Our customers mould food cups in six-cavity moulds. They want labels placed in the cavities and finished cups taken out in one visit.
We need a free-standing side-entry in-mould labelling and take-out robot cell, 60 a year.

1. Mould: three cavities across and two high, at 300 mm pitch, with its centre 1,690 mm above the floor. Cavities are 80 mm deep and taper from 75 to 69 mm.
2. With the mould open, 680 mm lies between the cavity floors and the bottoms of the cups on their cores.
3. Labels: butterfly type, 200 x 60 mm flat. Hold a stack of at least 80 mm for each cavity.
4. The mould waits open for 2.5 s at most. A full cycle takes 10 s at most.
5. Payload at the tool: 8 kg.
6. Nothing stands on the floor within 1,450 mm of the mould's centre. No fixed part at any height comes within 750 mm of it.
7. The cell ends within 4,600 mm of the mould's centre, and is at most 2,750 mm wide without its outlet and 2,500 mm high. Mass: 1,800 kg at most.
8. Moulds differ in thickness. A setter must be able to move the working position 180 mm along the press axis by hand.
9. Cups leave upright and stacked, 750 mm above the floor, at least 1,700 mm outside the cell's doors. Surfaces that carry them must suit food packaging.
10. Supply: 400 V three-phase, 7 kW connected load, and air at 6 bar. Signals to the press follow Euromap 67.
11. People pass on three sides. They must not reach moving parts while the drives are live, and opening a door must stop the cell.
12. The maker is a machine builder with welding, sheet-metal and machining shops. Its everyday mill travels 1,300 mm; longer work must wait for a portal mill.

# The design

**1. What the press fixes**

The tool carries labels on one face and takes cups on the other. Closed, it is 382 mm thick. Each face moves out 150 mm, so it spans 682 mm and fills the 680 mm opening. With 80 mm cavities and cups, 70 mm stays free on each side as the tool travels.

The base edge stands 1,650 mm from the mould's centre. The tool parks in the middle of a 1,740 mm bay, which makes the entry stroke 2,520 mm.

**2. Let the beam reach toward the mould**

- If the carriage stopped at the base edge, the arm would hang out 1,840 mm. Letting the beam project brings this down to 1,245 mm. Bending grows with the cube of length, so the short beam would cost 3.2 times the sag.
- The beam is a 200 x 200 x 8 mm steel tube, 2,980 mm long. A 120 x 6 mm tube has about a sixth of its second moment of area (5.7 against 37 million mm⁴).
- Four size 25 carriages stand 260 mm apart along the rails. Taking all 49 kg at the tool, 49 x 9.81 x 1.245 / 0.26 / 2 gives 1.15 kN on each at rest. At full acceleration, the tool's height above the belt (49 x 31 x 0.22 / 0.26 / 2) and the belt's 150 mm offset (1,950 x 0.15 / 0.26 / 2) each add about 0.6 kN. In a run onto a shock absorber, at 6² / 2 / 0.05 = 360 m/s², these two reach 7.5 kN and, with the rotor's 14 kg and a drive still pushing on the belt, 2.0 kN. The total, about 11 kN, stays below the 26.5 kN rating.

**3. Drive the entry by belt at 6 m/s**

- At 3 m/s, two entries, the tool's strokes and 0.2 s for charging the labels take about 2.7 s, which misses the 2.5 s limit.
- A 40 mm ball screw with 40 mm lead would need 9,000 rpm. Over 2.6 m it whirls at about 12 Hz (π/8 x 0.04 x 5,100 / 2.6²), or 700 rpm.
- A 50 mm AT10 belt, a 4.5 kW servo and a 3:1 reducer give 14.3 x 3 x 0.97 / 0.0637 = 650 N rated and 1,950 N peak.
- Carriage, arm, tool and payload are estimated at 49 kg, and the rotor adds about 14 kg at the belt. So 1,950 / 63 = 31 m/s², and one entry takes 2.52 / 6 + 6 / 31 = 0.61 s.
- At full speed these hold 63 x 6² / 2 = 1,134 J, and a drive still pushing adds 1,950 x 0.05 = 98 J. A 1,300 J shock absorber stands 5 mm beyond each end. That is only 5% more, on an estimated mass: above 66 kg a larger one is needed.

**4. One pinion moves both tool faces**

A one-sided tool that turns round inside the mould needs a second pair of strokes and a half turn. That adds more than 0.6 s to a 2.0 s visit. Two opposed plates do both jobs at once.

A 400 W servo, a 5:1 reducer and a 32-tooth pinion drive two racks in opposite directions with 250 N. Taking 25 kg for both plates, 150 mm in 0.3 s needs 25 x 6.7 = 167 N. The trade-off is that both strokes are always equal.

The arm is a box of two 4 mm 7075 sides joined by 10 mm 6061 decks and webs. The plates are 8 mm 7075.

**5. Hold, fold and charge the labels**

- Each label sits on an acetal core with a dissipative sleeve. Base and wings have separate vacuum supplies. An 18 kV charge, given only inside the mould, pins the label to the cavity.
- Two tables hold six stacks. With the lift down, 102 mm is free between follower and retaining tab.
- Six levers swing the labels upright, and a 300 mm air slide brings them within reach of the cores. Taking 0.2 kg at the end of each 125 mm lever, they need 1.5 N m; the servo gives 1.27 x 10 x 0.95 = 12 N m.
- The arm then steps 150 mm and pushes the cores through six rings, which fold the wings. The throat is 68.5 mm and the core there 66.8 mm, so 0.8 mm stays on each side for the label.

**6. Turn the cups and set them down**

- Six stems enter the cups' open ends. The head tips 90 degrees and travels down 970 mm, to suction faces 6.5 mm above the belt.
- The lift moves about 25 kg, or 245 N. Its 750 W servo gives 475 N, and its brake holds 3.2 x 10 / 0.0477 = 670 N.
- A 40 mm air cylinder tips the head. Its weaker side gives 661 N on a 50 mm lever at both ends: 33 N m. Pilot check valves hold the head when the air is dumped.
- Three cups across take 675 mm, so the food-grade belt is 690 mm wide. Its 180 W gearmotor pulls 24 / 0.038 = 630 N.
- The outlet tunnel leaves 114 mm above the belt. Taking cup walls of 0.45 mm, each nested cup adds 0.45 x 80 / 3 = 12 mm, so the controller moves the belt on after three cups, 104 mm high. The trade-off is low stacks: a tunnel for taller ones would let in more than an arm.

**7. Shift everything together**

Moving only the beam by 180 mm would upset every hand-over, since the tool's stroke is 150 mm. Beam, feeder and stacker therefore ride on one sledge. A handwheel and a Tr20x4 screw move it 200 mm at 4 mm a turn, and a lever clamps the screw.

**8. Guards, controls and leads**

- Bays, column and cabinet are 2 mm steel sheet; the bay doors and the tall door have 5 mm polycarbonate panes. Six doors have locking switches, and both mould-side flaps have switch hinges.
- A stop from 6 m/s in 0.2 s needs 63 x 30 = 1,890 N, just 3% within the drive's peak. The moving parts must be weighed before release; if they and the rotor's share pass 65 kg, the top speed must come down. Torque is cut after 0.4 s and the doors unlock after 1 s.
- Three energy chains feed arm, picker and stacker. Tool leads run on inside the arm.

**Making, at 60 a year**

- No part pays for a mould or die. Structures are sawn tube and laser-cut plate, welded.
- Base frame and beam are stress-relieved and then milled on the portal mill. The 1,300 mm mill would need several settings, and a step between them would load the preloaded carriages. Each entry rail has one seat bar, cut end to end, with both seats within 0.02 mm. The sledge's bars, 1,870 mm long with ground seating faces, are too long for the everyday mill as well.
- Guards are laser-cut and folded. Laser-cut plates need deburring before assembly.
- Feeder, portal and stands are sawn aluminium profile, so label tables and folding rings can be set along the slots.
- Cores, rings, stems and axles are turned.
- Bought: servos, reducers, rails, belts, cylinders, suction cups, valves, switches and controls.

**Assembly and service**

1. Level the frame; lower the conveyor onto its stands; fit shift rails, sledge and screw.
2. Bolt on the beam; add rails, carriages, pulleys, drive and belt.
3. Build arm and tool on a bench, then screw them to the carriage.
4. Add stacker and feeder, aligned to the parked tool.
5. Fit column, tall door and cabinet, then the bays with their doors and flaps.
6. Run cables and hoses; test earthing and stops; teach positions.

Jack screws tension the entry and lift belts. Labels are loaded through the bay doors after turning the tabs aside.

**Check against the brief**

- Cavity pitch, height and opening: met; 300, 1,690 and 682 mm.
- Label stack: met, 102 mm (at least 80).
- Mould-open time: 2 x 0.61 + 2 x 0.3 + 0.2 for the charge = 2.0 s; to be tested. The arm's first mode is estimated at 14 Hz, so strokes need smoothed acceleration.
- Cycle: moves in series total 8.2 s; to be tested with vacuum delays.
- Payload 8 kg: carriages and drive are sized for it; to be tested at speed.
- Floor clearance: met, 1,607 mm to the mounts (at least 1,450). Fixed parts: met, 853 mm to the idler pulley (at least 750).
- Length, width and height: met; 4,136, 2,484 and 2,240 mm (at most 4,600, 2,750 and 2,500).
- Mass: estimated at 1,400 kg. A sum piece by piece comes near 1,600 kg, still within the limit, but without the panels that guarding needs below the bays, and perhaps as a roof; to be weighed with them.
- Shift: met, 200 mm (180 asked).
- Outlet: height and reach met; food-grade belt at 750 mm, ending 1,928 mm outside the rear doors (at least 1,700). Stacks are three cups high. The suction cups are ordered in silicone that its maker declares fit for food contact.
- Supply: the rated outputs of the motors and the 24 V supply total 6.7 kW. With losses, all of them at full rating would pass 7 kW, but most moves follow one another; to be tested. Entry peaks are briefly higher. As a connected load this misses 7 kW: does the buyer's limit count all ratings at once, or the draw over a cycle? If all ratings, smaller motors are needed, which cost cycle time; on the entry, one would also miss the 0.2 s stop, which takes 1,890 of the 1,950 N. The answer is needed before motors are ordered. Air: the cylinders' forces are reckoned at 6 bar; the cell's consumption has to be worked out.
- Press signals: a 50-pole Euromap 67 socket is fitted; to be tested with the press.
- Guarding: missed below 958 mm, where the bays are open, and between their pillars up to the sills at 1,041 mm. Over the outlet tunnel, 175 mm stays open below the rear sill. A free-standing cell can't leave that space to the site's fence: it must bring its own fixed panels below the bays and flaps, closed up to the sills and down to the tunnel's roof, open only for the conveyor and the supply leads, and hung clear of the floor within 1,450 mm of the mould's centre. Their mass comes on top of the 1,600 kg and has to be worked out. The flaps stop the cell but don't lock, so a hand could reach in during the 0.2 s stop; their distance from the arm has to be tested. Both flaps must get locks that hold as long as the doors' do; where these can grip beside the press has to be worked out. The outlet tunnel's mouth is 955 mm from the stacker's cross beam at its nearest. A mouth 284 mm high would let a shoulder follow the arm in. This one is 119 mm at its highest, over the conveyor's sides, and for openings up to 120 mm ISO 13857 asks for 850 mm, so the tunnel is long enough, provided that folding and fitting keep within the last 1 mm: measure each one. The cell has no roof. Whether picker or lift can be reached over the 2,240 mm guards has to be worked out by the same standard; if so, roof panels must be added. Each of the other ways in, below the bays, at the flaps and over the top, holds up release. The model doesn't have these changes yet: it still lacks the panels and the flap locks.

Other weak spots: the pick hoses pass about 6 mm from a bay pillar at the ends of travel, and need a clip that holds them off. Only the controller stops the label slide from moving with its levers up; a switch on the pick shaft must block its valve. The clamp lever can be screwed right out, and needs a stop. The model lacks all three.

design.py (build123d, millimetres) builds the pieces and their assembly, and ends with product, the parts list, where each made piece names the folder of its shop programs. Part 1 of 7:

FILE: design.py
"""Side-entry in-mould labelling and take-out robot for a six-cavity mould.

x runs along the arm, away from the mould; y is the mould's opening direction; the origin is on the floor between the feet.
"""
import math
from collections import namedtuple
from contextlib import contextmanager
from functools import partial

from build123d import *


SIDES = (-1, 1)

# ---- Standard parts
PITCH = {3: 0.5, 4: 0.7, 5: 0.8, 6: 1, 8: 1.25, 10: 1.5, 12: 1.75, 24: 3}  # ISO metric coarse
CLEAR = {3: 3.4, 4: 4.5, 5: 5.5, 6: 6.6, 8: 9, 10: 11, 12: 13.5, 24: 26}  # ISO 273 medium
CAP_HEAD = {3: (5.5, 2.5), 4: (7, 3), 5: (8.5, 4), 6: (10, 5), 8: (13, 6), 10: (16, 8), 12: (18, 10)}  # ISO 4762: head, key
HEX_HEAD = {8: (13, 5.3), 10: (16, 6.4)}  # ISO 4017, threaded up to the head: flats, height
SHEET, BEND_R = 2, 2  # guards and cabinet
CLINCH_HOLE, RIVET_HOLE, RIVET_HEAD, RIVET_L = 6.4, 7, 9, 13  # self-clinching nuts and countersunk rivet nuts M5
GRINDING, FACING = 0.5, 2.5  # ground off the sledge's seating faces, and milled off the beam's feet
VENT_HOLE = 4.5  # vents the frame's tubes and the bay headers while they are welded

# ---- Bought drive units
Guide = namedtuple("Guide", "w h waist m hole head sink top gap block_w block_l steel_l along across deep")
GUIDES = {15: Guide(15, 15, 11, 4, 4.5, 7.5, 5.3, 28, 4.3, 34, 61.4, 39.4, 26, 26, 5),
          20: Guide(20, 17.5, 14.6, 5, 6, 9.5, 8.5, 30, 4.6, 44, 77.5, 50.5, 36, 32, 6),
          25: Guide(23, 22, 16.6, 6, 7, 11, 9, 40, 5.5, 48, 84, 58, 35, 35, 8)}  # ISO 12090-1
RAIL_PITCH = 60
Motor = namedtuple("Motor", "flange pilot circle m shaft shaft_l key body encoder")
Reducer = namedtuple("Reducer", "d pilot circle m shaft shaft_l key length")
MOTORS = {"Small": Motor(60, 50, 70, 5, 14, 30, 5, 85, 30), "Lift": Motor(80, 70, 90, 6, 19, 35, 6, 130, 35), "Entry": Motor(180, 114.3, 200, 12, 35, 79, 10, 235, 45)}
REDUCERS = {"Small": Reducer(60, 40, 52, 5, 14, 34, 5, 80), "Lift": Reducer(90, 68, 80, 6, 25, 56, 8, 100), "Entry": Reducer(170, 120, 145, 12, 40, 87, 12, 190)}
COLLAR = 5  # from a reducer's face to the shoulder on its shaft
END_WASHERS = {"Small": (20, 2), "Lift": (34, 3), "Entry": (54, 5)}
Pulley = namedtuple("Pulley", "teeth belt hub hub_l bore key")
ENTRY_PULLEY, LIFT_PULLEY, SMALL_PULLEY = Pulley(40, 50, 70, 45, 40, 12), Pulley(30, 25, 48, 22, 25, 8), Pulley(20, 25, 44, 12, 20, 6)
BELT_PITCH, BELT_T, CORD_DEPTH = 10, 2.3, 0.95  # AT10
BALL_BEARING, AXLE_BORE, PRESS, WASHER_T = (20, 47, 14), 12.5, 0.02, 2.5  # 6204
CIRCLIP, CIRCLIP_GROOVE = (1.75, 4.4, 7.3), (49.5, 1.85)  # DIN 472 for a bore of 47: thickness, width and gap, and its groove
CIRCLIP_EYE, CIRCLIP_EYES = (5.5, 2.5), (12.3, 0, 0, -20)  # for the pliers: outside and hole, and their places
IDLER_HUB_D, IDLER_HUB_OUT = 60, 6  # the hub runs on past the outer bearing, and takes the circlip's groove
KEY_PROUD = {5: 2, 6: 2.5, 8: 3, 10: 3, 12: 3}  # DIN 6885: a key of this width stands so far out of its shaft
KEY_W, KEY_L, KEY_IN = 6, 20, 13  # in the 20 mm shafts; KEY_IN: from the shaft's end to the key's middle
JACK, JACK_OFF, JACK_GAP = (40, 20), 22.5, 20  # blocks for the screws that tension the long belts
STOP_D, STOP_H = 20, 25
SHAFT_D, FLANGE_BOLTS, FLANGE_T, RING_L = 20, 71, 9, 24  # light oval flange bearing units
AirCylinder = namedtuple("AirCylinder", "bore stroke cap_d cap_l dead nose rod")
SLIDE_CYLINDER, STACK_CYLINDER, FLIP_CYLINDER = AirCylinder(25, 300, 30, 17, 64, 22, 10), AirCylinder(25, 100, 30, 17, 64, 22, 10), AirCylinder(40, 100, 46, 22, 84, 30, 14)
ROD_OUT, ROD_THREAD, ROD_NUT = 28, 22, 5  # ISO 6432
KEY_FLOOR = SHAFT_D / 2 + KEY_PROUD[KEY_W] - KEY_W
CUP_D, SMALL_CUP_D, CUP_H, STEM_BORE, TEE_H = 40, 20, 20, 5, 14
Chain = namedtuple("Chain", "w h")
LARGE_CHAIN, SMALL_CHAIN, CHAIN_END_L, CHAIN_BOLTS = Chain(66, 35), Chain(44, 24), 60, (30, 0)  # energy chains and their end brackets
DOWELS = {6: (24, 5.98, 6.03), 4: (16, 3.98, 4.03)}  # ISO 2338: length, tight hole, slip hole

# ---- Slotted aluminium profiles
PROFILE, POST, SLOT_BAR = 50, 60, (20, 6)
SLOT, LIP, SLOT_ROOM, SLOT_DEEP = 10.2, 4.5, 21, 15

# ---- Welded frame
TOP_Z = 2240  # top of all guards
TUBE, TUBE_WALL, BRACE_WALL, CAP_T = 120, 6, 4, 8  # walls and caps
BASE_Z, DECK_Z = 240, 1130  # tops of the base and of the upper frame
FRAME_X0, FRAME_X1, FRAME_Y = -1180, 1170, 885
BAY_W = 1740
BAY_X, BAY_X1 = FRAME_X0 + BAY_W / 2, FRAME_X0 + BAY_W  # the tool parks at BAY_X
SIDE_L, LONG_L = 2 * (FRAME_Y - CAP_T), FRAME_X1 - FRAME_X0 - 2 * TUBE
TUBE_Y, INNER_X = FRAME_Y - TUBE / 2, FRAME_X0 + TUBE
UPRIGHT_XS = [BAY_X + s * (BAY_W - TUBE) / 2 for s in SIDES]
FOOT_W, FOOT_T, FOOT_OUT, FOOT_IN, STUD_OUT = 150, 15, 110, 140, 75
FOOT_XS = (FRAME_X0 + FOOT_W / 2, FRAME_X1 - FOOT_W / 2)
FOOT_Z = BASE_Z - TUBE - FOOT_T
MOUNT_W, MOUNT_BEVEL, STUD_TOP = 235, 22, 220
FLOOR_BOLT_XS, FLOOR_BOLT_YS = (660, 810, 960), (600, 750)  # cabinet and column on the base
PILLAR_BOLT_IN, PILLAR_BOLT_PITCH = 22, 60

# ---- Frame shift
SHIFT = (-150, 50)
SLEDGE_XS = [BAY_X + s * 785 for s in SIDES]
SHIFT_BLOCK_YS, SHIFT_RAIL_L = (-450, 500), 284
PAD_W, PAD_STOCK, PAD_T = 40, 20, 15.5  # rail seats are milled down after welding and stress relief, which leaves a shoulder for the rail
PAD_THREAD = 13.5  # in the shift's pads, tapped from above on the welded frame
SCREW_X, SCREW_Y, SCREW_Z, SCREW_FOOT = 360, -1030, 1160, (66, 28)  # wheel and clamp stand clear of the feeder's whole travel
SCREW_SHELF = (100, 280, 12)
SUPPORT_Z = DECK_Z + SCREW_SHELF[2]

# ---- Conveyor stands
STAND_XS, STAND_YS = [BAY_X + s * 465 for s in SIDES], (740, 2600)
STAND_BOLT_PITCH = 60

# ---- Conveyor
CONVEYOR_W, CONVEYOR_Z, ROLLER_YS, ROLLER_D = 790, 710, (105, 3130), 76
SIDE_W, SIDE_H, SIDE_GAP, BAND_W, BAND_T = 35, 70, 60, 690, 2
CONVEYOR_Y, CONVEYOR_L = sum(ROLLER_YS) / 2, ROLLER_YS[1] - ROLLER_YS[0] - 2 * SIDE_GAP
BED_W, BED_L, BED_H, BED_PITCH = CONVEYOR_W - 2 * SIDE_W, CONVEYOR_L / 2 - 1, 52, 600
END_T, END_L, END_BOLTS = 12, 175, (50, SIDE_H / 2, 125)  # end plates; their screws' pitches and distance from the roller
ROLLER_L, ROLLER_WALL, HUB_T = BED_W - 10, 3, 8
ROLLER_SHAFT = (-CONVEYOR_W / 2 - 38, CONVEYOR_W / 2 + 84)
SHAFT_BODY_D, SHAFT_BODY_L, JOURNAL_R = 35, CONVEYOR_W - 4, 2  # the hubs are welded to the roller shaft's body, clear of its journals
CROWN = 0.5  # the tail roller's outer quarters taper by so much in diameter, which centres the belt
TAKE_UP_PITCH, TAKE_UP_L = BED_W + 16, 80  # two screws through the tail axle bear on the sides' ends, and tension the belt
GEAR_CENTRES, GEAR_ANGLE, GEAR_CIRCLE = 230, 40, 75
GEAR_AT = (-GEAR_CENTRES * math.sin(math.radians(GEAR_ANGLE)), -GEAR_CENTRES * math.cos(math.radians(GEAR_ANGLE)))
GUARD, GUARD_OFF, GUARD_BOLTS = (130, 360, 72), 78, 80  # over the drive belt
LEG_ZS, RUNG_ZS = (90, 645), (320, 620)
STAND_ANGLE, ANGLE_BOLT = (40, 60, 5), 25
TUNNEL_Y, TUNNEL_L, TUNNEL_TOP, TUNNEL_PITCH = 1350, 900, 866, 400  # keeps the outlet over 950 from the stacker, and under 120 high, so that only an arm gets in

# ---- Sledge, which shifts beam, feeder and stacker together
SLEDGE_W, SLEDGE_T = 80, 40 - GRINDING
SLEDGE_Z = DECK_Z + PAD_T + GUIDES[25].top + SLEDGE_T  # its top
TIE, TIE_WALL, TIE_L = 100, 6, SLEDGE_XS[1] - SLEDGE_XS[0] + SLEDGE_W
TIE_SLEEVE_D = 16  # welded through the tie, so that the portal's screws don't crush it
LEAD, LEAD_D, LEAD_L, JOURNAL_D, JOURNAL_L = 4, 20, 560, 15, 88
SUPPORT, BUSH_D, BUSH_RIM, BUSH_PRESS = (90, 50, 40), 19, 2, 0.04
LUG_Y, LUG_T, NUT_D, NUT_CIRCLE = -580, 15, 30, 45
WHEEL_D = 120

# ---- Entry axis
ENTRY_STROKE, ENTRY_RATIO = 2520, 3
OVERRUN = 5  # from each end of the stroke to its shock absorber
BUFFER_D, BUFFER_L, BUFFER_STROKE, BUFFER_UP = 45, 195, 50, 28  # rails, belt and guards leave room for the whole stroke
BUFFER_CLAMP, BUFFER_BOLTS = (30, 86, 52), (0, 66, 90)  # from the absorber's tail
STRIKER, STRIKER_BOLTS = (60, 50, 40), (36, 26)  # under the carriage
ARM_Y, TOOL_Z, TOOL_X = 40, 1690, BAY_X - ENTRY_STROKE
BEAM, BEAM_WALL, BEAM_L, BEAM_X = 200, 8, ENTRY_STROKE + STRIKER[0] + 2 * (OVERRUN + BUFFER_L), -325
BEAM_FOOT, BEAM_FOOT_BOLTS = (SLEDGE_W, 300, 12 - FACING), (44, 260)
BEAM_X0, BEAM_Z = BEAM_X - BEAM_L / 2, SLEDGE_Z + BEAM_FOOT[2] + BEAM / 2
BEAM_END_T, ENTRY_RAIL_L, RAIL_GAUGE, BLOCK_SPAN = 15, BEAM_L, 140, 260
SEAT_BAND, SEAT_RA = 0.02, 1.6  # flatness and parallelism of the rails' seats and shoulders over the whole beam, and their finish
RAIL_CORE, RAIL_RUN_OUT = GUIDES[25].m - PITCH[GUIDES[25].m], 4  # the tap drill for the rails' screws runs on into the beam's wall
CARRIAGE_L, CARRIAGE_W, CARRIAGE_T = 380, 200, 12
CARRIAGE_X, CARRIAGE_Z = BEAM_X - ENTRY_STROKE / 2, BEAM_Z + BEAM / 2 + PAD_T + GUIDES[25].top
BELT_OFF, PULLEY_XS, CLAMP_T = 150, (-1910, 1040), 20  # the belt runs behind the beam
PULLEY_Z = CARRIAGE_Z - CLAMP_T - BELT_T - 62.7
CLAMP, CLAMP_X, CLAMP_PITCH = (220, 84), -110, (90, 66)  # grips ten teeth of each end of the belt
DRIVE_W, DRIVE_T, DRIVE_OFF, SHELF_T, SHELF_BOLTS = 200, 20, 228, 15, (140, 120)
DRIVE_PAD, IDLER_PLATE, IDLER_EDGE = (160, 15), (260, 100, 20), 25
SHELF_Z = BEAM_Z - BEAM / 2 - DRIVE_PAD[1]  # its top
ENTRY_FOOT = BELT_OFF - BEAM / 2 - IDLER_PLATE[2] - BALL_BEARING[2]
TRAY_X, TRAY_L, TRAY_W, TRAY_H, TRAY_Z, TRAY_PITCH = -960, 1600, 84, 60, 1250, 480
LOOP_OFF, EAR_X = -142, 90  # the energy chain before the beam, and where its leads rise through the carriage
ENTRY_CHAIN_X, EAR_CHAIN_X = -220, EAR_X - 65  # its fixed and its moving end
SENSOR_XS, SENSOR_H, SENSOR_BOLTS = (CARRIAGE_X, -100, CARRIAGE_X + ENTRY_STROKE), 10, 54  # they sense the striker
SENSOR_WAY_X, HUB_X, HUB_BOLTS = 800, 680, 110  # the hub hangs under the beam
ISLAND_XS, ISLAND_SLICES, ISLAND_W, ISLAND_BOLTS = (680, 940), (4, 5), 140, 190  # valve island and ejector bank

# ---- Arm and tool, measured from the tool's centre: along the arm, and up
CAVITY_PITCH, COLUMNS = 300, 3
TOOL_STROKE, HAND_OVER, STROKE_RATIO = 150, 148, 5  # at HAND_OVER the cores meet the pick cups, and the parts the stacker's
ARM_W, ARM_T, ARM_TIP, ARM_STEP, ARM_H = 160, 4, -258, 470, 300
ARM_IN, ARM_ROOT = ARM_W - 2 * ARM_T, CARRIAGE_X - TOOL_X
ARM_SOLE, ARM_FOOT_T = CARRIAGE_Z + CARRIAGE_T - TOOL_Z, 15
FOOT_SCREW_XS = (-175, -60, 60, 175)
FOOT_DOWEL_XS = (-163, 163)
WEB_T, DECK_L, DECK_UP, DECK_PITCH = 10, 506, 130, 130
WEB_BAYS, WEB_PITCH, WEB_END = 4, 215, 15
WEB_X, WEB_SPAN = DECK_L / 2 + 2 + WEB_END, WEB_BAYS * WEB_PITCH  # each web runs on from a deck's end to the root
WEBS = ((-DECK_UP, 0), (DECK_UP, 5))  # height of the first screws, and slope
RIB_X, RIB_Z, RIB_H, RIB_PITCH = ARM_ROOT - 70, -55, 234, 105  # the rib keeps the arm's root square
RIB_WINDOW, RIB_WINDOW_PITCH = (60, 124), 80  # the leads pass through the lower one
BULKHEAD_X, BULKHEAD_H, BULKHEAD_PITCH = 26, 150, 120
PLATE_T, PLATE_OFF = 8, 92
LABEL_PLATE, CORE_PAD, CORE_PAD_T, CORE_PAD_BOLTS = (680, 380), 80, 6, 66
TAKEOUT_PLATE, LUG_D = (650, 272), 48
CORE_D, CORE_TIP_D, CORE_L, CORE_BOLTS = 72, 66, 112, 58
SLEEVE_Z, SLEEVE_BORE, SLEEVE_SEAT, SLEEVE_FLOOR, SLEEVE_GAP = 34, 56, 8, 12, 0.75  # the gap under the sleeve feeds its ports
FLANK_PORT, FLANK_ZS, FLANK_ANGLES = 1.5, (52, 74, 98), (-40, 0, 40)  # under each wing of the label
GALLERY_D, GALLERY_PORT, TIP_GALLERY, FLANK_GALLERY = 10, 4, (18, 7), (0, 21)  # base and wings have a vacuum each
STAR_R, STAR_T, STAR_RECESS = 26, 4, 54  # the label seals on the rim round the recess
PLUG_D, PLUG_L, PLUG_HEAD, CHARGE_LEAD = 12, 84, (20, 7), 4  # the charging plug also centres the core on the plate
PLATE_EARTH, CARRIAGE_EARTH = (310, 0), (EAR_X + 40, -120)
TAKEOUT_STEM, TAKEOUT_STEM_D = 50, 12
LABEL_GUIDE_X, TAKEOUT_GUIDE_X = -230, 168  # of the upper guides; the lower ones lie opposite
CARRIER, CARRIER_L, STROKE_RAIL_L, CARRIER_BOLTS, CARRIER_DOWEL = (20, 25), 252, 240, 13, 5.5
CARRIER_UP = DECK_UP - WEB_T / 2 - GUIDES[15].top - CARRIER[1] / 2
STROKE_OVERRUN, YOKE, YOKE_BOLTS, STOP_PAD_T = 5, (36, 24, 10), 26, 6  # the stroke ends on a rubber pad, short of the guide block
YOKE_OFF = PLATE_OFF + TOOL_STROKE + STROKE_OVERRUN - CARRIER_L + STOP_PAD_T + YOKE[2] / 2
STROKE_BLOCK_OFF = YOKE_OFF + YOKE[2] / 2 + 2 + GUIDES[15].block_l / 2
MODULE, PINION_TEETH, PINION_W, BACKLASH = 1.5, 32, 18, 0.06
RACK, RACK_L, RACK_BOLTS = (15, 25), 257, (8.5, 18)
PINION_R, TOOTH_PITCH = MODULE * PINION_TEETH / 2, math.pi * MODULE
BACKER_D, BACKER_W = 22, 12  # a roller behind each rack holds it in mesh
BACKER_UP = PINION_R - MODULE + RACK[1] + BACKER_D / 2
BUMPER_AT = (230, 0)
TIE_HOLE, TIE_HOLES = 7, ((32, 110), (72, 110), (108, 84), (108, 36))  # round each cross-braced window, for tying hoses

# ---- Stacker
POST_XS, POST_Y, POST_ZS = (-960, 400), FRAME_Y - POST / 2, (540, 2120)
PORTAL_X, PORTAL_W = sum(POST_XS) / 2, POST_XS[1] - POST_XS[0]
POST_BOLT_PITCH = 56
LIFT_STROKE, LIFT_RATIO, LIFT_RAIL_L, LIFT_RAIL_Z = 970, 10, 1340, 1435
CROSS_H, CROSS_T, CROSS_Z, LIFT_BLOCK_PITCH = 160, 15, 1820, 80
CROSS_Y = POST_Y - POST / 2 - GUIDES[20].top  # its rear face
LIFT_BELT_X, LIFT_BELT_Y, LIFT_PULLEY_ZS = 290, 854.5, (570, 1900)
LIFT_OVERRUN, LIFT_PLATE, LIFT_PLATE_T, LIFT_BOLT_PITCH = 5, (220, 150), 12, 80
LIFT_STOP_AT, IDLER_GUARD, IDLER_GUARD_BOLTS = (-63, 55 - LIFT_OVERRUN), (156, 120, 72), [(-64, -42), (64, -42)]
LIFT_STOP, LIFT_STOP_BOLTS, LIFT_BUFFERS = (56, 20, 50), (22, 44), (14, 40)  # a block with two buffers meets the belt dog at each end
LIFT_FOOT = FRAME_Y - LIFT_BELT_Y - BALL_BEARING[2]
DOG_H, DOG_T, DOG_Z, DOG_UP, DOG_BOLTS = 200, 20, 1720, 60, 50
LIFT_CLAMP, LIFT_CLAMP_PITCH = (DOG_H, 56), (56, 40)  # grips nine teeth of each end of the belt
LIFT_CHAIN_AT, CHAIN_STAND, CHAIN_STAND_BOLTS, CHAIN_STAND_IN = (330, 605, 1280), (215, 50, 95, 4), 44, 35  # the energy chain's fixed end
FLIP_Y, FLIP_Z, FLIP_HALF, FLIP_ARM_T, FLIP_ARM_BOLTS = 562, 1930, 440, 15, 55
HEAD_T, HEAD_OFF, HEAD_BRACKET_X, HEAD_BRACKET_T, HEAD_BOLTS = 10, 40, 200, 20, 90
STACKER_STEM, STACKER_STEM_D, STEM_STUD, STEM_THREAD, STEM_TAPS = 131, 16, 22, (12, 1), (18, 10)  # one stem for each cavity
CRANK_X, CRANK_T, CRANK_THROW = 460, 15, 50  # the pin lies CRANK_THROW behind and below the shaft
FLIP_HUBS = (-HEAD_BRACKET_X, HEAD_BRACKET_X, CRANK_X + CRANK_T / 2)
FLIP_SHAFT = (-FLIP_HALF - FLIP_ARM_T, FLIP_HUBS[2] + KEY_IN)
PIVOT_BLOCK, PIVOT_BOLTS = (66, 25, 20), 44  # under the cylinder's tail eye
EYE_W, EYE_PIN, TAIL_EYE, ROD_EYE = 15.6, 12, 16, 80
FLIP_LEADS_OFF, FLIP_LEADS_Z = 80, CROSS_Z + 15  # the cylinder's leads keep beside the energy chain and its stand
FLIP_PINS = TAIL_EYE + FLIP_CYLINDER.dead + FLIP_CYLINDER.stroke + ROD_EYE

# ---- Label feeder
FEEDER_YS, FEEDER_H = (-860, -260), 610  # its posts
FEEDER_ZS = (SLEDGE_Z + PROFILE / 2, 1490, SLEDGE_Z + FEEDER_H - PROFILE / 2)  # its three levels of bars
RUNG_L, RUNG_Y0 = FEEDER_YS[1] - FEEDER_YS[0] - PROFILE, FEEDER_YS[0] + PROFILE / 2
STRINGER_Y, STRINGER_L = -780, SLEDGE_XS[1] - SLEDGE_XS[0] - PROFILE
FEEDER_BOLT_YS = (-650, -350)
TABLE_T, TABLE_ARM_X, TABLE_YS = 10, 460, (-755, -440)
TABLE_ZS = [FEEDER_ZS[1] + PROFILE / 2 - k * CAVITY_PITCH for k in (1, 0)]  # undersides
LABEL, PIN_D, PIN_H, PIN_SPREAD = (200, 60), 14, 160, 110  # a butterfly label: a round base, and two wings on narrow necks
PIN_TRIM, TAB, TAB_LAP = 8, (12, 2), 3  # pins slide so far each way; a tab on each end pin laps the top label
FOLLOWER_T, FOLLOWER_TRAVEL, FOLLOWER_PIN_D, FOLLOWER_PINS = 5, 12, 8, (140, 0)  # each stack stands on a sprung follower
SPRING_D, SPRING_WIRE, SPRING_COILS, SPRING_FREE, SPRING_L = 12, 0.8, 6, 35, 20  # two carry a full stack with 14 N
FOLD_OFF, FOLDER_Z = CAVITY_PITCH / 2, 1620  # the folding rings stand between the pick places, on a bar between the rows
FOLDER_D, FOLDER_BORES, FOLDER_BOLTS, FOLDER_T = 88, (68.5, 74.5, 82), 78, 8  # throat, cone and mouth
PICK_RATIO, PICK_Y, LEVER_L, LEVER_T, LEVER_H = 10, -350, 125, 12, 20
PICK_ZS = [TOOL_Z + s * CAVITY_PITCH / 2 - LEVER_L for s in SIDES]
MAGAZINE_Y = PICK_Y - SLIDE_CYLINDER.stroke + LEVER_L
STACK_Y, STACK_ROD_D, STACK_ROD_PITCH, COMB_T, BUSH_BOLTS = -722, 16, 300, 10, 38
CHEEK_X, CHEEK_T, CHEEK_W, CHEEK_BOLTS = 520, 12, 90, 40
PICK_SHAFT = (-CHEEK_X - CHEEK_T - 48, CHEEK_X + CHEEK_T + 28)
SPACER_D, SPACER_L, SPACER_PITCH = 14, 58, 68
BRIDGE_Y, BRIDGE_W, BRIDGE_T = -375, 90, 15
BRIDGE_Z = SLEDGE_Z + FEEDER_H + GUIDES[15].top
SLIDE_RAIL_L, SLIDE_BUFFERS = 360, SLIDE_CYLINDER.stroke + GUIDES[15].block_l + 20
GUTTER, GUTTER_Y, GUTTER_Z, GUTTER_BOLTS, SLIDE_CHAIN_Y = (220, 56), -450, 1728, 160, -525  # carries the slide's energy chain
PICK_HOSE_Y = BRIDGE_Y - 50  # the hoses leave the chain's line here, short of the bay's pillar
SLIDE_CHAIN_X = SLEDGE_XS[1] + PROFILE / 2 + GUTTER[1] / 2 + SHEET
RAM_X, RAM_Z, RAM_LUG_Y, RAM_LUG_T, RAM_BOLTS, RAM_BRACKET_T, RAM_BRACKET_R = -200, 1905, -342, 12, 44, 8, 10
RAM_Y = RAM_LUG_Y - ROD_NUT - ROD_OUT - SLIDE_CYLINDER.stroke  # the cylinder's shoulder
RAM_TAIL_Y = RAM_Y - SLIDE_CYLINDER.dead - SLIDE_CYLINDER.stroke

# ---- Cabinet, rear column and the tall door between them
CAB_W, CAB_D, CAB_H, CAB_Y = 690, 480, TOP_Z - BASE_Z, 505  # CAB_Y: their inner faces
CAB_X, CAB_X1, CAB_Y1 = BAY_X1 + CAB_W / 2, BAY_X1 + CAB_W, CAB_Y + CAB_D
CAB_DOOR_T, PLINTH_H, CAB_LIP, FLOOR_T, GAP = 32, 70, 25, 5, 3
BODY_D = CAB_D - CAB_DOOR_T
CAB_DOOR_W, CAB_DOOR_H = CAB_W - GAP, CAB_H - PLINTH_H - GAP
CAB_DOOR_X, CAB_DOOR_Z = CAB_X1 - CAB_DOOR_W / 2, TOP_Z - CAB_DOOR_H / 2
VENT, VENT_CUT, VENT_PITCH, VENT_X, VENT_ZS, LOUVRES = 190, 172, 210, 885, (548, 1975), 12
ISOLATOR_AT, ISOLATOR_W = (1125, 1210), 94
TIE_Y, TIE_ZS = 920, (1400, 2100)  # screws between cabinet, column and bay pillars
STILE_BOLT_ZS = (500, 1300, 2000)
CAB_HINGE_ZS, CAB_PIVOT, CATCH_X = (800, 1700), 10, 1236  # concealed hinges, and a catch opposite each
SOCKET_Y, SOCKET_ZS, SOCKET_BOLTS = -640, (400, 560), (110, 0)  # mains and press
PENDANT, PENDANT_AT, PENDANT_BOLTS, PENDANT_SOCKET_AT = (260, 190, 45), (960, 1500), (160, 0), (700, 1400)  # on the column's back
TALL_X, TALL_T, STILE_W, HEAD_H, SILL_H, TALL_WALL = 1200, 40, 120, 80, 100, 3
OPENING_H = CAB_H - HEAD_H - SILL_H
TALL_W, TALL_H, TALL_Z = 2 * (CAB_Y - STILE_W - GAP), OPENING_H - 2 * GAP, BASE_Z + SILL_H + OPENING_H / 2
TALL_WINDOW, TALL_WINDOW_Z = (576, 622), 1682
TALL_SWITCH_Y = TALL_W / 2 - 80
PIVOT_IN, PIVOT_DEEP, BOSS_D, BOSS_L = 24, 12, 12, 12
HANDLE_Y, HANDLE_Z, HANDLE_L, HANDLE_OUT, HANDLE_D = 328, 1350, 500, 85, 34
BUTTON_Y, BUTTON_ZS, BUTTON_HOLE = 613, (1723, 1624, 1556, 1488), 22.5  # IEC 60947-5-1, 22 mm
POCKET_W, POCKET_H, POCKET_D, POCKET_Y, POCKET_Z = 212, 152, 220, 741, 1055
AIR_DOOR_W, AIR_DOOR_H, RIM_W = 620, 960, 38
AIR_DOOR_Z = BASE_Z + PLINTH_H + GAP + AIR_DOOR_H / 2
BACKPLATE_W, BACKPLATE_H, BACKPLATE_OFF, BACKPLATE_X, BACKPLATE_Z = 540, 1400, 22, 917, 1480
ENTRY_Z, ENTRY_WAYS, ENTRY_PITCH = 700, 23, 20  # cable entry in the cabinet's back
ENTRY_W = ENTRY_WAYS * ENTRY_PITCH
ENTRY_BOLTS = (ENTRY_W + 30, 0)
EARTH_STUDS = {"cabinet": (1020, -700, BASE_Z + FLOOR_T), "column": (1065, 560, BASE_Z + FLOOR_T), "beam": (1125, ARM_Y - BEAM / 2, BEAM_Z), "frame": (1105, -250, BASE_Z)}
EARTH_AT, CLIP_H, CLIP_Y, CLIP_Z = (650, 1100), 12, -860, 740  # the door's earth stud, and the clamp of the mains lead

# ---- Controls on the backplate
Device = namedtuple("Device", "w h depth xs y")
BREAKER_Y, DRIVES_Y = 480, 120  # these rows and their ducts leave free air round the braking resistor
DEVICES = {"Circuit breaker": Device(54, 90, 70, [-160], BREAKER_Y), "Branch breaker": Device(54, 90, 70, [-100, -40], BREAKER_Y), "Contactor": Device(55, 86, 95, [20, 80], BREAKER_Y),
           "Power supply": Device(85, 125, 125, [-140], -530), "Braking resistor": Device(80, 240, 40, [220], 560),
           "Inverter": Device(68, 128, 120, [-160], DRIVES_Y), "Axis drive": Device(55, 170, 170, [-80, 0, 80], DRIVES_Y), "Entry drive": Device(110, 250, 205, [180], DRIVES_Y),
           "Motion controller": Device(180, 110, 90, [-80], -270), "Safety relay": Device(90, 100, 115, [100], -270),
           "Terminal strip": Device(160, 60, 50, [160], -530), "Isolator switch": Device(64, 74, 65, [ISOLATOR_AT[0] - BACKPLATE_X], ISOLATOR_AT[1] - BACKPLATE_Z)}
ISOLATOR_SHAFT, CLUTCH_L = 6, 40
DUCT_W, DUCT_H, DUCT_WALL, DUCT_SLOT, DUCT_PITCH = 60, 80, 2, 14, 20
DUCT_L, DUCT_X, DUCT_YS, RISER_L = 440, 20, (305, -140, -400), 960
RISER_AT = (DUCT_X - (DUCT_L + DUCT_W) / 2, DUCT_YS[0] + DUCT_W - RISER_L / 2)
BOARD, BOARD_BOLTS, BOARD_AT, BOARD_OFF, TERMINAL_H, STANDOFF_D = (120, 80, 1.6), (110, 70), (0, -530), 10, 10, 4.2
BOARD_TERMINALS = {"J1": (-48, 0), "J2": (8, 30), "J3": (8, -30)}  # supply, inputs, valves
AIR_UNIT_AT, AIR_UNIT_BOLTS = (800, 680), (200, 0)

# ---- The two bays, alike front and rear
BAY_Y, BAY_Z, BEVEL, JAMB, PILLAR_FLANGE = 1230, 958, 70, 135, 40
BAY_H, BAY_D = TOP_Z - BAY_Z, BAY_Y - FRAME_Y
DOOR_T, DOOR_H, DOOR_GAP = 35, 1125, 2
DOOR_SPAN = BAY_W - 2 * JAMB
DOOR_W, DOOR_Z = DOOR_SPAN / 2 - 2 * DOOR_GAP, TOP_Z - DOOR_T - DOOR_GAP - DOOR_H / 2
SILL_Z = DOOR_Z - DOOR_H / 2 - DOOR_GAP - DOOR_T / 2
WINDOW, WINDOW_R, PANE_T, PANE_LAP = (436, 810), 55, 5, 22
PULL, PULL_CUT, PULL_IN = (60, 132), (46, 116), 68
DOOR_HINGE, FLAP_HINGE, HINGE_T = (40, 68, 68, 27), (30, 70, 130, 20), 6  # leaf width and height, barrel length, screws from the pin
DOOR_HINGE_ZS, FLAP_HINGE_ZS, AIR_HINGE_ZS = (-411, 0, 411), (-392, 392), (-350, 350)
FLAP_Y, FLAP_W, FLAP_T, FLAP_STRIP, FLAP_PULL_IN = 1100, 329, 25, 55, 46
SWITCH_PITCH, SWITCH_UP, SWITCH_X, SWITCH_T = 56, 17.5, 70, 34  # locking door switches
AIR_SWITCH_AT, SWITCH_PAD = (1150, AIR_DOOR_Z + AIR_DOOR_H / 2 + GAP + SWITCH_UP), (76, 20, CAB_DOOR_T - SHEET)
HINGE_GLAND = (12, 14)  # behind each flap's lower hinge, which holds a switch
STRIKE_L, STRIKE_IN = 60, SHEET + SLOT_BAR[0] / 2  # what a switch senses and its locking magnet holds
PILLAR_BLOCK = (200, 35, 15)  # leads a bay's weight from its screws into the sheet

# ---- Ways of cables and hoses
WIRING_OFF, FAN_OUT_Z, RISER_Y, FLOOR_RUN_Z, HANGER_Z, TRUNK_X, LANE = 170, 800, -400, BASE_Z + 22, 1120, 510, 9
CORD, MOTOR_CORD, EARTH, HOSE, TOOL_HOSE = "dark grey rubber", "#c86418 rubber", "#78a028 rubber", "#3060a8 plastic", "black rubber"

X, Y, Z = Vector(1, 0, 0), Vector(0, 1, 0), Vector(0, 0, 1)
CUT = Mode.SUBTRACT


def at(x=0, y=0, z=0, up=Z, along=None):
    """A place whose z points along up; on an upright face its y points to the ceiling."""
    if along is None:
        along = X if abs(up.Z) > 0.5 else Z.cross(up)
    return Location(Plane((x, y, z), x_dir=along, z_dir=up))


def grid(dx, dy, x=0, y=0):
    """The corners of a rectangle about (x, y); two points if a side is 0."""
    return sorted({(x + i * dx / 2, y + j * dy / 2) for i in SIDES for j in SIDES})


def row(count, pitch, x=0, y=0):
    return [(x + (k - (count - 1) / 2) * pitch, y) for k in range(count)]


def bolt_square(circle, x=0, y=0):
    return grid(circle / math.sqrt(2), circle / math.sqrt(2), x, y)


# ---- Features; each works on the part that is being built
def block(x0, x1, y0, y1, z0, z1, mode=Mode.ADD):
    with Locations(((x0 + x1) / 2, (y0 + y1) / 2, (z0 + z1) / 2)):
        Box(abs(x1 - x0), abs(y1 - y0), abs(z1 - z0), mode=mode)


def disc(d, z0, z1, points=((0, 0),), face=Location(), mode=Mode.ADD):
    with Locations(*[face * Pos(x, y, (z0 + z1) / 2) for x, y in points]):
        Cylinder(d / 2, abs(z1 - z0), mode=mode)


def pad(w, h, r, z0, z1, points=((0, 0),), face=Location(), mode=Mode.ADD):
    with BuildSketch(mode=Mode.PRIVATE) as outline:
        with Locations(*points):
            RectangleRounded(w, h, r)
    extrude(face * Pos(0, 0, z0) * outline.sketch, z1 - z0, mode=mode)


def prism(corners, z0, z1, r=0, face=Location(), mode=Mode.ADD):
    if sum(a[0] * b[1] - a[1] * b[0] for a, b in zip(corners, corners[1:] + corners[:1])) < 0:
        corners = corners[::-1]
    with BuildSketch(mode=Mode.PRIVATE) as outline:
        Polygon(*corners, align=None)
        if r:
            fillet(outline.vertices(), r)
    extrude(face * Pos(0, 0, z0) * outline.sketch, z1 - z0, mode=mode)


def hexagon(flats, z0, z1, mode=Mode.ADD):
    with BuildSketch(Plane.XY.offset(z0), mode=Mode.PRIVATE) as outline:
        RegularPolygon(flats / 2, 6, major_radius=False)
    extrude(outline.sketch, z1 - z0, mode=mode)


def turned(profile, mode=Mode.ADD):
    """Revolves a run of (diameter, z), closed along the axis."""
    with BuildSketch(Plane.XZ, mode=Mode.PRIVATE) as half:
        Polygon((0, profile[0][1]), *[(d / 2, z) for d, z in profile], (0, profile[-1][1]), align=None)
    revolve(half.sketch, Axis.Z, mode=mode)


def holes(d, points, depth, face=Location()):
    """Holes from a face into the metal; on the default face they rise from a plate's underside."""
    disc(d, 0, depth, points, face, CUT)


def tapped(m, points, depth, face=Location()):
    """Blind threads, drilled three pitches deeper."""
    holes(m, points, depth, face)
    holes(round(m - PITCH[m], 1), points, depth + 3 * PITCH[m], face)


def countersunk(m, points, depth, face=Location()):
    """For ISO 10642 heads, from a face into the metal."""
    with Locations(*[face * at(x, y, up=-Z) for x, y in points]):
        CounterSinkHole(CLEAR[m] / 2, 1.125 * m, depth, 90)


def rivet_holes(points, depth, face):
    """Countersunk for rivet nuts, from a tube's outer face."""
    with Locations(*[face * at(x, y, up=-Z) for x, y in points]):
        CounterSinkHole(RIVET_HOLE / 2, RIVET_HEAD / 2, depth, 90)


def windows(w, h, r, points, t, face=Location()):
    pad(w, h, r, 0, t, points, face, CUT)


def box_tube(w, h, wall, length):
    """EN 10210 hollow section along x from 0, w across and h high."""
    pad(w, h, 1.5 * wall, 0, length, face=at(up=X))
    pad(w - 2 * wall, h - 2 * wall, 0.5 * wall, 0, length, face=at(up=X), mode=CUT)


def folded(line, z0, z1, face=Location(), t=SHEET, r=BEND_R):
    """Sheet bent along a line of corners; the metal lies to the left of the line."""
    line = [Vector(*p) for p in line]
    ways = [(b - a).normalized() for a, b in zip(line, line[1:])]
    pairs = list(zip(ways[:1] + ways, ways + ways[-1:]))
    back = [p + Z.cross(a + b) * (t / (1 + a.dot(b))) for p, (a, b) in zip(line, pairs)]
    with BuildSketch(mode=Mode.PRIVATE) as section:
        Polygon(*[(p.X, p.Y) for p in line + back[::-1]], align=None)
        for p, q, (a, b) in list(zip(line, back, pairs))[1:-1]:
            outer, inner = (p, q) if a.cross(b).Z > 0 else (q, p)
            fillet(section.vertices().sort_by_distance(inner)[0], r)
            fillet(section.vertices().sort_by_distance(outer)[0], r + t)
    extrude(face * Pos(0, 0, z0) * section.sketch, z1 - z0)


def tray(w, h, depth):
    """A panel with four flanges and relieved corners; its outer face is z = 0."""
    relief = SHEET + BEND_R + 1
    folded([(w / 2, -depth), (w / 2, 0), (-w / 2, 0), (-w / 2, -depth)], relief - h / 2, h / 2 - relief, at(up=-Y))
    folded([(h / 2, -depth), (h / 2, 0), (-h / 2, 0), (-h / 2, -depth)], relief - w / 2, w / 2 - relief, at(up=X))


def rail_holes(length, x=0):
    return row(int((length - 16) // RAIL_PITCH) + 1, RAIL_PITCH, x)


def block_holes(size, points, upright=False):
    g = GUIDES[size]
    return [p for x, y in points for p in (grid(g.across, g.along, x, y) if upright else grid(g.along, g.across, x, y))]


def tip_radius(pulley):
    return round(pulley.teeth * BELT_PITCH / (2 * math.pi) - CORD_DEPTH, 1)


def slot_outline(face, middle=0):
    """A T-slot in the side x = face of a section, walked toward +y."""
    half = [(face, SLOT / 2), (face - LIP, SLOT / 2), (face - LIP, SLOT_ROOM / 2), (face - 11, SLOT_ROOM / 2), (face - SLOT_DEEP, 7)]
    return [(x, middle - y) for x, y in half] + [(x, middle + y) for x, y in half[::-1]]


def square_section(a):
    """Outline and voids of a square profile with four slots."""
    h = a / 2
    side, void = [(h, 2 - h), *slot_outline(h), (h, h - 2)], [(13.5, 13.5), (h - 3, 13.5), (h - 3, h - 3), (13.5, h - 3)]
    quarters = [(1, 0), (0, 1), (-1, 0), (0, -1)]
    return ([(x * c - y * s, x * s + y * c) for c, s in quarters for x, y in side],
            [[(x * c - y * s, x * s + y * c) for x, y in void] for c, s in quarters])


def extruded(section, length):
    outline, voids = section
    prism(outline, 0, length, face=at(up=X))
    for void in voids:
        prism(void, 0, length, face=at(up=X), mode=CUT)


def end_threads(length, m=8, depth=20, points=((0, 0),)):
    tapped(m, points, depth, at(up=X))
    tapped(m, points, depth, at(length, up=-X))


def sunk_bolts(a, xs, side):
    """Holes for M8 screws across a profile; their heads pass the lips on that side and bear on the slot's floor."""
    for x in xs:
        face = at(*(X * x + side * a / 2), -side)
        holes(13.5, [(0, 0)], LIP, face)
        holes(CLEAR[8], [(0, 0)], a, face)


def reducer_seat(size, t, x=0, y=0):
    r = REDUCERS[size]
    holes(r.pilot, [(x, y)], t)
    holes(CLEAR[r.m], bolt_square(r.circle, x, y), t)


def hinge_holes(hinge, pin_x, heights, side=1):
    return [p for z in heights for p in grid(0, 42, pin_x + side * hinge[3], z)]


# ---- Standard fasteners
def make_cap_screw(m, length):
    head, key = CAP_HEAD[m]
    tip = min(0.12 * m, 0.6)
    with BuildPart() as screw:
        turned([(m - 2 * tip, -length), (m, tip - length), (m, 0), (head, 0), (head, 0.9 * m), (0.9 * head, m)])
        hexagon(key, 0.45 * m, m, CUT)
    return screw.part


def make_flat_screw(m, length):
    with BuildPart() as screw:
        turned([(0.8 * m, -length), (m, 0.1 * m - length), (m, -0.62 * m), (2.24 * m, 0)])
        hexagon({4: 2.5, 5: 3, 6: 4, 8: 5}[m], -0.44 * m, 0, CUT)
    return screw.part


def make_set_screw(m, length):
    with BuildPart() as screw:
        turned([(0.8 * m, -length), (m, 0.1 * m - length), (m, 0)])
        hexagon(m / 2, -0.52 * m, 0, CUT)
    return screw.part


def make_hex_screw(m, length):
    with BuildPart() as screw:
        add(nut(m, *HEX_HEAD[m]))
        turned([(m - 1.2, -length), (m, 0.6 - length), (m, HEX_HEAD[m][1])])
    return screw.part


def make_clinch_nut():
    with BuildPart() as body:
        turned([(CLINCH_HOLE, -0.9), (CLINCH_HOLE, 0), (8.7, 0), (8.7, 2)])
        disc(5, -0.9, 2, mode=CUT)
    return body.part


def make_rivet_nut():  # drawn without the collar that folds out behind the wall
    with BuildPart() as body:
        turned([(RIVET_HOLE - 0.8, -RIVET_L), (RIVET_HOLE, 0.4 - RIVET_L), (RIVET_HOLE, (RIVET_HOLE - RIVET_HEAD) / 2), (RIVET_HEAD, 0)])
        holes(5, [(0, 0)], -RIVET_L)
        holes(5.8, [(0, 0)], -RIVET_L / 2)
    return body.part


NUTS = {}  # for each sheet: (the face that its nuts sit on, their places, their way in unless it is straight)
INSIDE = at(z=-SHEET, up=-Z)


def clinch_holes(piece):
    for face, points, *_ in NUTS[piece]:
        holes(CLINCH_HOLE, points, -SHEET, face)


def nut(m, flats, height):
    with BuildPart() as body:
        turned([(flats, 0), (1.16 * flats, 0.062 * flats), (1.16 * flats, height - 0.062 * flats), (flats, height)])
        hexagon(flats, 0, height, Mode.INTERSECT)
        holes(m, [(0, 0)], height)
    return body.part


# ---- Linear guides
def rail_bar(g, length, play=0, mode=Mode.ADD):
    w, n, h = g.w / 2 + play, g.waist / 2 + play, g.h
    half = [(w, 0), (w, 0.45 * h), (n, 0.58 * h), (n, 0.68 * h), (w, 0.8 * h), (w, h + play)]
    prism(half + [(-y, z) for y, z in half[::-1]], -length / 2, length / 2, face=at(up=X), mode=mode)


def rail(size, length):
    g = GUIDES[size]
    with BuildPart() as bar:
        rail_bar(g, length)
        with Locations(*[(x, y, g.h) for x, y in rail_holes(length)]):
            CounterBoreHole(g.hole / 2, g.head / 2, g.sink, g.h)
    return bar.part


def runner(size):
    g = GUIDES[size]
    with BuildPart() as body:
        block(-g.steel_l / 2, g.steel_l / 2, -g.block_w / 2, g.block_w / 2, g.gap, g.top)
        block(-g.block_l / 2, g.block_l / 2, 0.5 - g.block_w / 2, g.block_w / 2 - 0.5, g.gap, g.top - 1.5)  # end caps and wipers
        rail_bar(g, g.block_l, 0.05, CUT)
        holes(g.m, block_holes(size, [(0, 0)]), -g.deep, at(z=g.top))
    return body.part


def make_large_block():
    return runner(25)


def make_entry_block():
    return runner(25)


def make_medium_block():
    return runner(20)


def make_small_block():
    return runner(15)


def buffer(d, h, m, stud):
    with BuildPart() as body:
        turned([(m, -stud), (m, 0), (d, 0), (d, h - 1), (d - 2, h)])
    return body.part


def make_buffer():
    return buffer(20, 25, 6, 10)


def make_stop_post():
    return ring(CLEAR[8], STOP_D, STOP_H)


# ---- Servo motors and planetary reducers; z = 0 is the face that is screwed on, the shaft points up
def motor_flange(motor):
    return 2 * motor.m - 2


def servo_motor(size):
    m = MOTORS[size]
    half, flat = m.flange / 2, (m.circle - CAP_HEAD[m.m][0] - 2) / math.sqrt(2) - m.flange / 2
    octagon = [(half, -flat), (half, flat), (flat, half), (-flat, half), (-half, flat), (-half, -flat), (-flat, -half), (flat, -half)]
    with BuildPart() as stator:
        pad(m.flange, m.flange, m.m, -motor_flange(m), 0)
        prism(octagon, -m.body, -motor_flange(m))
        disc(0.85 * m.flange, -m.body - m.encoder, -m.body)  # encoder cover
        disc(m.pilot, 0, 3)
        block(-14, 14, half, half + 24, 4 - m.body, 34 - m.body)  # keyed socket for power, brake and encoder
        holes(CLEAR[m.m], bolt_square(m.circle), -motor_flange(m))
        disc(m.flange / 2 + 1, 15 - m.body, -20, mode=CUT)
        disc(m.shaft + 0.1, -m.body - 10, 3, mode=CUT)
    return stator.part


def servo_rotor(size):
    m = MOTORS[size]
    with BuildPart() as rotor:
        disc(m.shaft, -m.body - 9.5, m.shaft_l)
        chamfer(rotor.edges().sort_by(Axis.Z)[-1], 0.8)
        disc(m.flange / 2, 15.1 - m.body, -20.1)
        block(0, m.shaft / 2 + KEY_PROUD[m.key], -m.key / 2, m.key / 2, 8, m.shaft_l - 3)  # DIN 6885 key, sold fitted
    return rotor.part

def reducer_case(size):
    r, m = REDUCERS[size], MOTORS[size]
    with BuildPart() as case:
        turned([(r.d - 0.4, -r.length), (r.d - 0.4, 0), (r.pilot - 0.02, 0), (r.pilot - 0.02, 2.5), (r.pilot - 1, 3)])
        pad(m.flange, m.flange, m.m, -r.length, 4 * m.m - r.length)
        disc(0.65 * r.d, 5.9 - r.length, -15, mode=CUT)
        disc(m.shaft + 8, -r.length, 6 - r.length, mode=CUT)
        disc(m.pilot, -r.length, 4 - r.length, mode=CUT)
        disc(r.shaft + 6.1, -15, 3, mode=CUT)
        holes(r.m, bolt_square(r.circle), -2 * r.m)
        holes(m.m, bolt_square(m.circle), 4 * m.m, at(z=-r.length))
    return case.part


def reducer_output(size):
    r = REDUCERS[size]
    carrier = 0.65 * r.d - 0.2
    with BuildPart() as shaft:
        turned([(carrier, -0.4 * r.length), (carrier, -15.1), (r.shaft + 6, -15.1), (r.shaft + 6, COLLAR), (r.shaft, COLLAR), (r.shaft, r.shaft_l - 0.8), (r.shaft - 1.6, r.shaft_l)])
        block(0, r.shaft / 2 + KEY_PROUD[r.key], -r.key / 2, r.key / 2, COLLAR + 3, r.shaft_l - 3)  # DIN 6885 key, sold fitted
        holes(r.m, [(0, 0)], -3 * r.m, at(z=r.shaft_l))
    return shaft.part


def reducer_sun(size):
    r, m = REDUCERS[size], MOTORS[size]
    with BuildPart() as sun:
        turned([(m.shaft + 14, 6 - r.length), (m.shaft + 14, m.shaft_l + 6 - r.length), (m.shaft, m.shaft_l + 6 - r.length), (m.shaft, -0.4 * r.length - 0.2)])
        holes(m.shaft, [(0, 0)], m.shaft_l + 1, at(z=-r.length))
        keyway(m.shaft, m.key, -r.length, m.shaft_l - r.length)
    return sun.part


def end_washer(size):
    d, t = END_WASHERS[size]
    with BuildPart() as washer:
        disc(d, 0, t)
        holes(CLEAR[REDUCERS[size].m], [(0, 0)], t)
    return washer.part


make_small_motor, make_lift_motor, make_entry_motor = [partial(servo_motor, size) for size in MOTORS]
make_small_rotor, make_lift_rotor, make_entry_rotor = [partial(servo_rotor, size) for size in MOTORS]
make_small_end_washer, make_lift_end_washer, make_entry_end_washer = [partial(end_washer, size) for size in MOTORS]
REDUCER_SIZES = {"Stroke": "Small", "Pick": "Small", "Lift": "Lift", "Entry": "Entry"}
make_stroke_reducer, make_pick_reducer, make_lift_reducer, make_entry_reducer = [partial(reducer_case, size) for size in REDUCER_SIZES.values()]
make_stroke_output, make_pick_output, make_lift_output, make_entry_output = [partial(reducer_output, size) for size in REDUCER_SIZES.values()]
make_stroke_sun, make_pick_sun, make_lift_sun, make_entry_sun = [partial(reducer_sun, size) for size in REDUCER_SIZES.values()]


# ---- Belt drives
def keyway_top(bore, key):
    return bore / 2 + KEY_PROUD[key] + 0.3


def keyway(bore, key, z0, z1, turn=0):
    top = keyway_top(bore, key)
    prism([(0, -key / 2), (top, -key / 2), (top, key / 2), (0, key / 2)], z0, z1, face=Rot(0, 0, turn), mode=CUT)


def keyseats(xs):
    """On top of a shaft that lies along x."""
    with BuildSketch(Plane.XY.offset(KEY_FLOOR), mode=Mode.PRIVATE) as outline, Locations(*[(x, 0) for x in xs]):
        SlotOverall(KEY_L, KEY_W)
    extrude(outline.sketch, KEY_W, mode=CUT)


def make_parallel_key():
    with BuildPart() as key:
        with BuildSketch():
            SlotOverall(KEY_L, KEY_W)
        extrude(amount=KEY_W)
        chamfer(key.edges().filter_by(Plane.XY), 0.3)
    return key.part


def make_jack_block():
    w, t = JACK
    with BuildPart() as jack:
        block(-w / 2, w / 2, -JACK_OFF, w - JACK_OFF, 0, t)
        holes(10, [(0, 0)], t)
    return jack.part


def make_lock_nut():
    return nut(10, 16, 8.4)


def toothed_rim(p, z0):
    r, width = tip_radius(p), p.belt + 6
    with BuildSketch(Plane.XY.offset(z0), mode=Mode.PRIVATE) as teeth:
        Circle(r)
        with PolarLocations(r, p.teeth, 180 / p.teeth):
            Rectangle(5, 5.5, mode=CUT)
    extrude(teeth.sketch, width)
    for z in (z0, z0 + width - 2):
        disc(2 * r + 9, z, z + 2)


def pulley_seat(size):
    """From the hub's end to the floor on which the end washer bears."""
    return REDUCERS[size].shaft_l - COLLAR + 1


def drive_pulley(p, size):
    with BuildPart() as pulley:
        disc(p.hub, 0, p.hub_l)
        toothed_rim(p, p.hub_l)
        holes(p.bore, [(0, 0)], pulley_seat(size))
        keyway(p.bore, p.key, 0, pulley_seat(size))
        holes(END_WASHERS[size][0] + 4, [(0, 0)], p.belt, at(z=pulley_seat(size)))
    return pulley.part


def idler_pulley(p):
    _, outer, width = BALL_BEARING
    with BuildPart() as pulley:
        toothed_rim(p, -p.belt / 2 - 3)
        disc(IDLER_HUB_D, 0, width + IDLER_HUB_OUT)
        disc(outer - 4, -p.belt, 0, mode=CUT)
        disc(outer - PRESS, -width, p.belt, mode=CUT)
        disc(CIRCLIP_GROOVE[0], width, width + CIRCLIP_GROOVE[1], mode=CUT)
    return pulley.part


def make_small_pulley():
    p = SMALL_PULLEY
    with BuildPart() as pulley:
        disc(p.hub, 0, p.hub_l)
        toothed_rim(p, p.hub_l)
        holes(p.bore, [(0, 0)], p.hub_l + p.belt + 6)
        keyway(p.bore, p.key, 0, p.hub_l + p.belt + 6)
        holes(6, [(0, p.hub_l / 2)], p.hub / 2, at(up=-Y))
    return pulley.part


def loop(r, t, centres, width):
    """A belt round two equal wheels, the first at the origin; teeth are left off, and an open belt's ends, which meet in its clamp, are drawn joined"""
    with BuildPart() as belt:
        with BuildSketch(), Locations((centres / 2, 0)):
            SlotCenterToCenter(centres, 2 * (r + t))
            SlotCenterToCenter(centres, 2 * r, mode=CUT)
        extrude(amount=width / 2, both=True)
    return belt.part


def axle_profile(foot):
    bore, _, width = BALL_BEARING
    end = foot + 2 * width
    return [(36, 0), (36, foot - 3), (26, foot - 3), (26, foot), (bore + PRESS / 2, foot), (bore + PRESS / 2, end - 1), (bore - 1, end)]


def idler_axle(foot):
    with BuildPart() as axle:
        turned(axle_profile(foot))
        holes(AXLE_BORE, [(0, 0)], foot + 30)
    return axle.part


def ring(bore, outer, width):
    with BuildPart() as body:
        disc(outer, 0, width)
        holes(bore, [(0, 0)], width)
    return body.part


def make_bearing_inner_ring():
    return ring(BALL_BEARING[0], 28.6, BALL_BEARING[2])


def make_bearing_outer_ring():
    return ring(29, *BALL_BEARING[1:])


def make_bore_circlip():
    (t, w, gap), d = CIRCLIP, CIRCLIP_GROOVE[0]
    with BuildPart() as clip:
        add(ring(d - 2 * w, d, t))
        disc(CIRCLIP_EYE[0], 0, t, grid(*CIRCLIP_EYES))
        holes(CIRCLIP_EYE[1], grid(*CIRCLIP_EYES), t)
        block(-gap / 2, gap / 2, -d, 0, 0, t, CUT)
    return clip.part


def make_plain_washer():
    return ring(13, 24, WASHER_T)


def make_wide_washer():
    return ring(6.4, 18, 1.6)


def make_small_washer():
    return ring(4.3, 9, 0.8)


def make_flange_housing():
    with BuildPart() as housing:
        prism([(-47, -7), (0, -28), (47, -7), (47, 7), (0, 28), (-47, 7)], 0, FLANGE_T, 6)
        turned([(50, 0), (50, 14), (46, 16)])
        holes(30.1, [(0, 0)], 16)
        disc(38.1, 3.9, 12.1, mode=CUT)
        holes(CLEAR[8], grid(FLANGE_BOLTS, 0), FLANGE_T)
    return housing.part


def make_flange_insert():
    with BuildPart() as insert:
        turned([(30, 1), (30, 4), (38, 4), (38, 12), (30, 12), (30, RING_L)])
        holes(SHAFT_D, [(0, 0)], RING_L)
        holes(5, [(0, RING_L - 4)], 16, at(up=-Y))
    return insert.part


def round_bar(d, length):
    disc(d, 0, length, face=at(up=X))


# ---- Air; a cylinder's shoulder is z = 0 and its rod points up
def cylinder_ports(c):
    return [(0, -c.cap_l / 2), (0, c.cap_l / 2 - c.dead - c.stroke)]


def reed_switches(c):
    return [(0, -c.dead / 2), (0, -c.dead / 2 - c.stroke)]


def barrel(c):
    end = -c.dead - c.stroke
    turned([(c.cap_d, end), (c.cap_d, end + c.cap_l), (c.bore + 1.5, end + c.cap_l), (c.bore + 1.5, -c.cap_l), (c.cap_d, -c.cap_l), (c.cap_d, 0), (c.nose, 0), (c.nose, 22)])
    disc(12, 0, c.cap_d / 2 + 16, cylinder_ports(c), at(up=X))  # flow controls with push-in ports
    pad(10, 26, 2, 0, c.bore / 2 + 10, reed_switches(c), at(up=-Y))
    disc(c.bore, end + c.cap_l, -c.cap_l, mode=CUT)
    disc(c.rod + 0.1, -c.cap_l, 22, mode=CUT)


def piston(c, tip):
    low, high = c.cap_l - c.dead - c.stroke, -c.cap_l - c.stroke
    turned([(c.bore - 0.1, low), (c.bore - 0.1, high), (c.rod, high), (c.rod, tip)])


def threaded_rod(c):
    with BuildPart() as rod:
        piston(c, ROD_OUT + ROD_THREAD)
    return rod.part


def make_cylinder_nut():
    return nut(22, 30, 8)


def make_rod_nut():
    return nut(10, 16, ROD_NUT)


def suction_cup(d):
    with BuildPart() as cup:
        turned([(6, -6), (6, 0), (13, 0), (13, 9), (10 + d / 5, 12), (d, CUP_H - 1), (d, CUP_H), (d - 3, CUP_H), (0.3 * d, 15)])
        holes(3, [(0, 0)], 30, at(z=-6))
    return cup.part
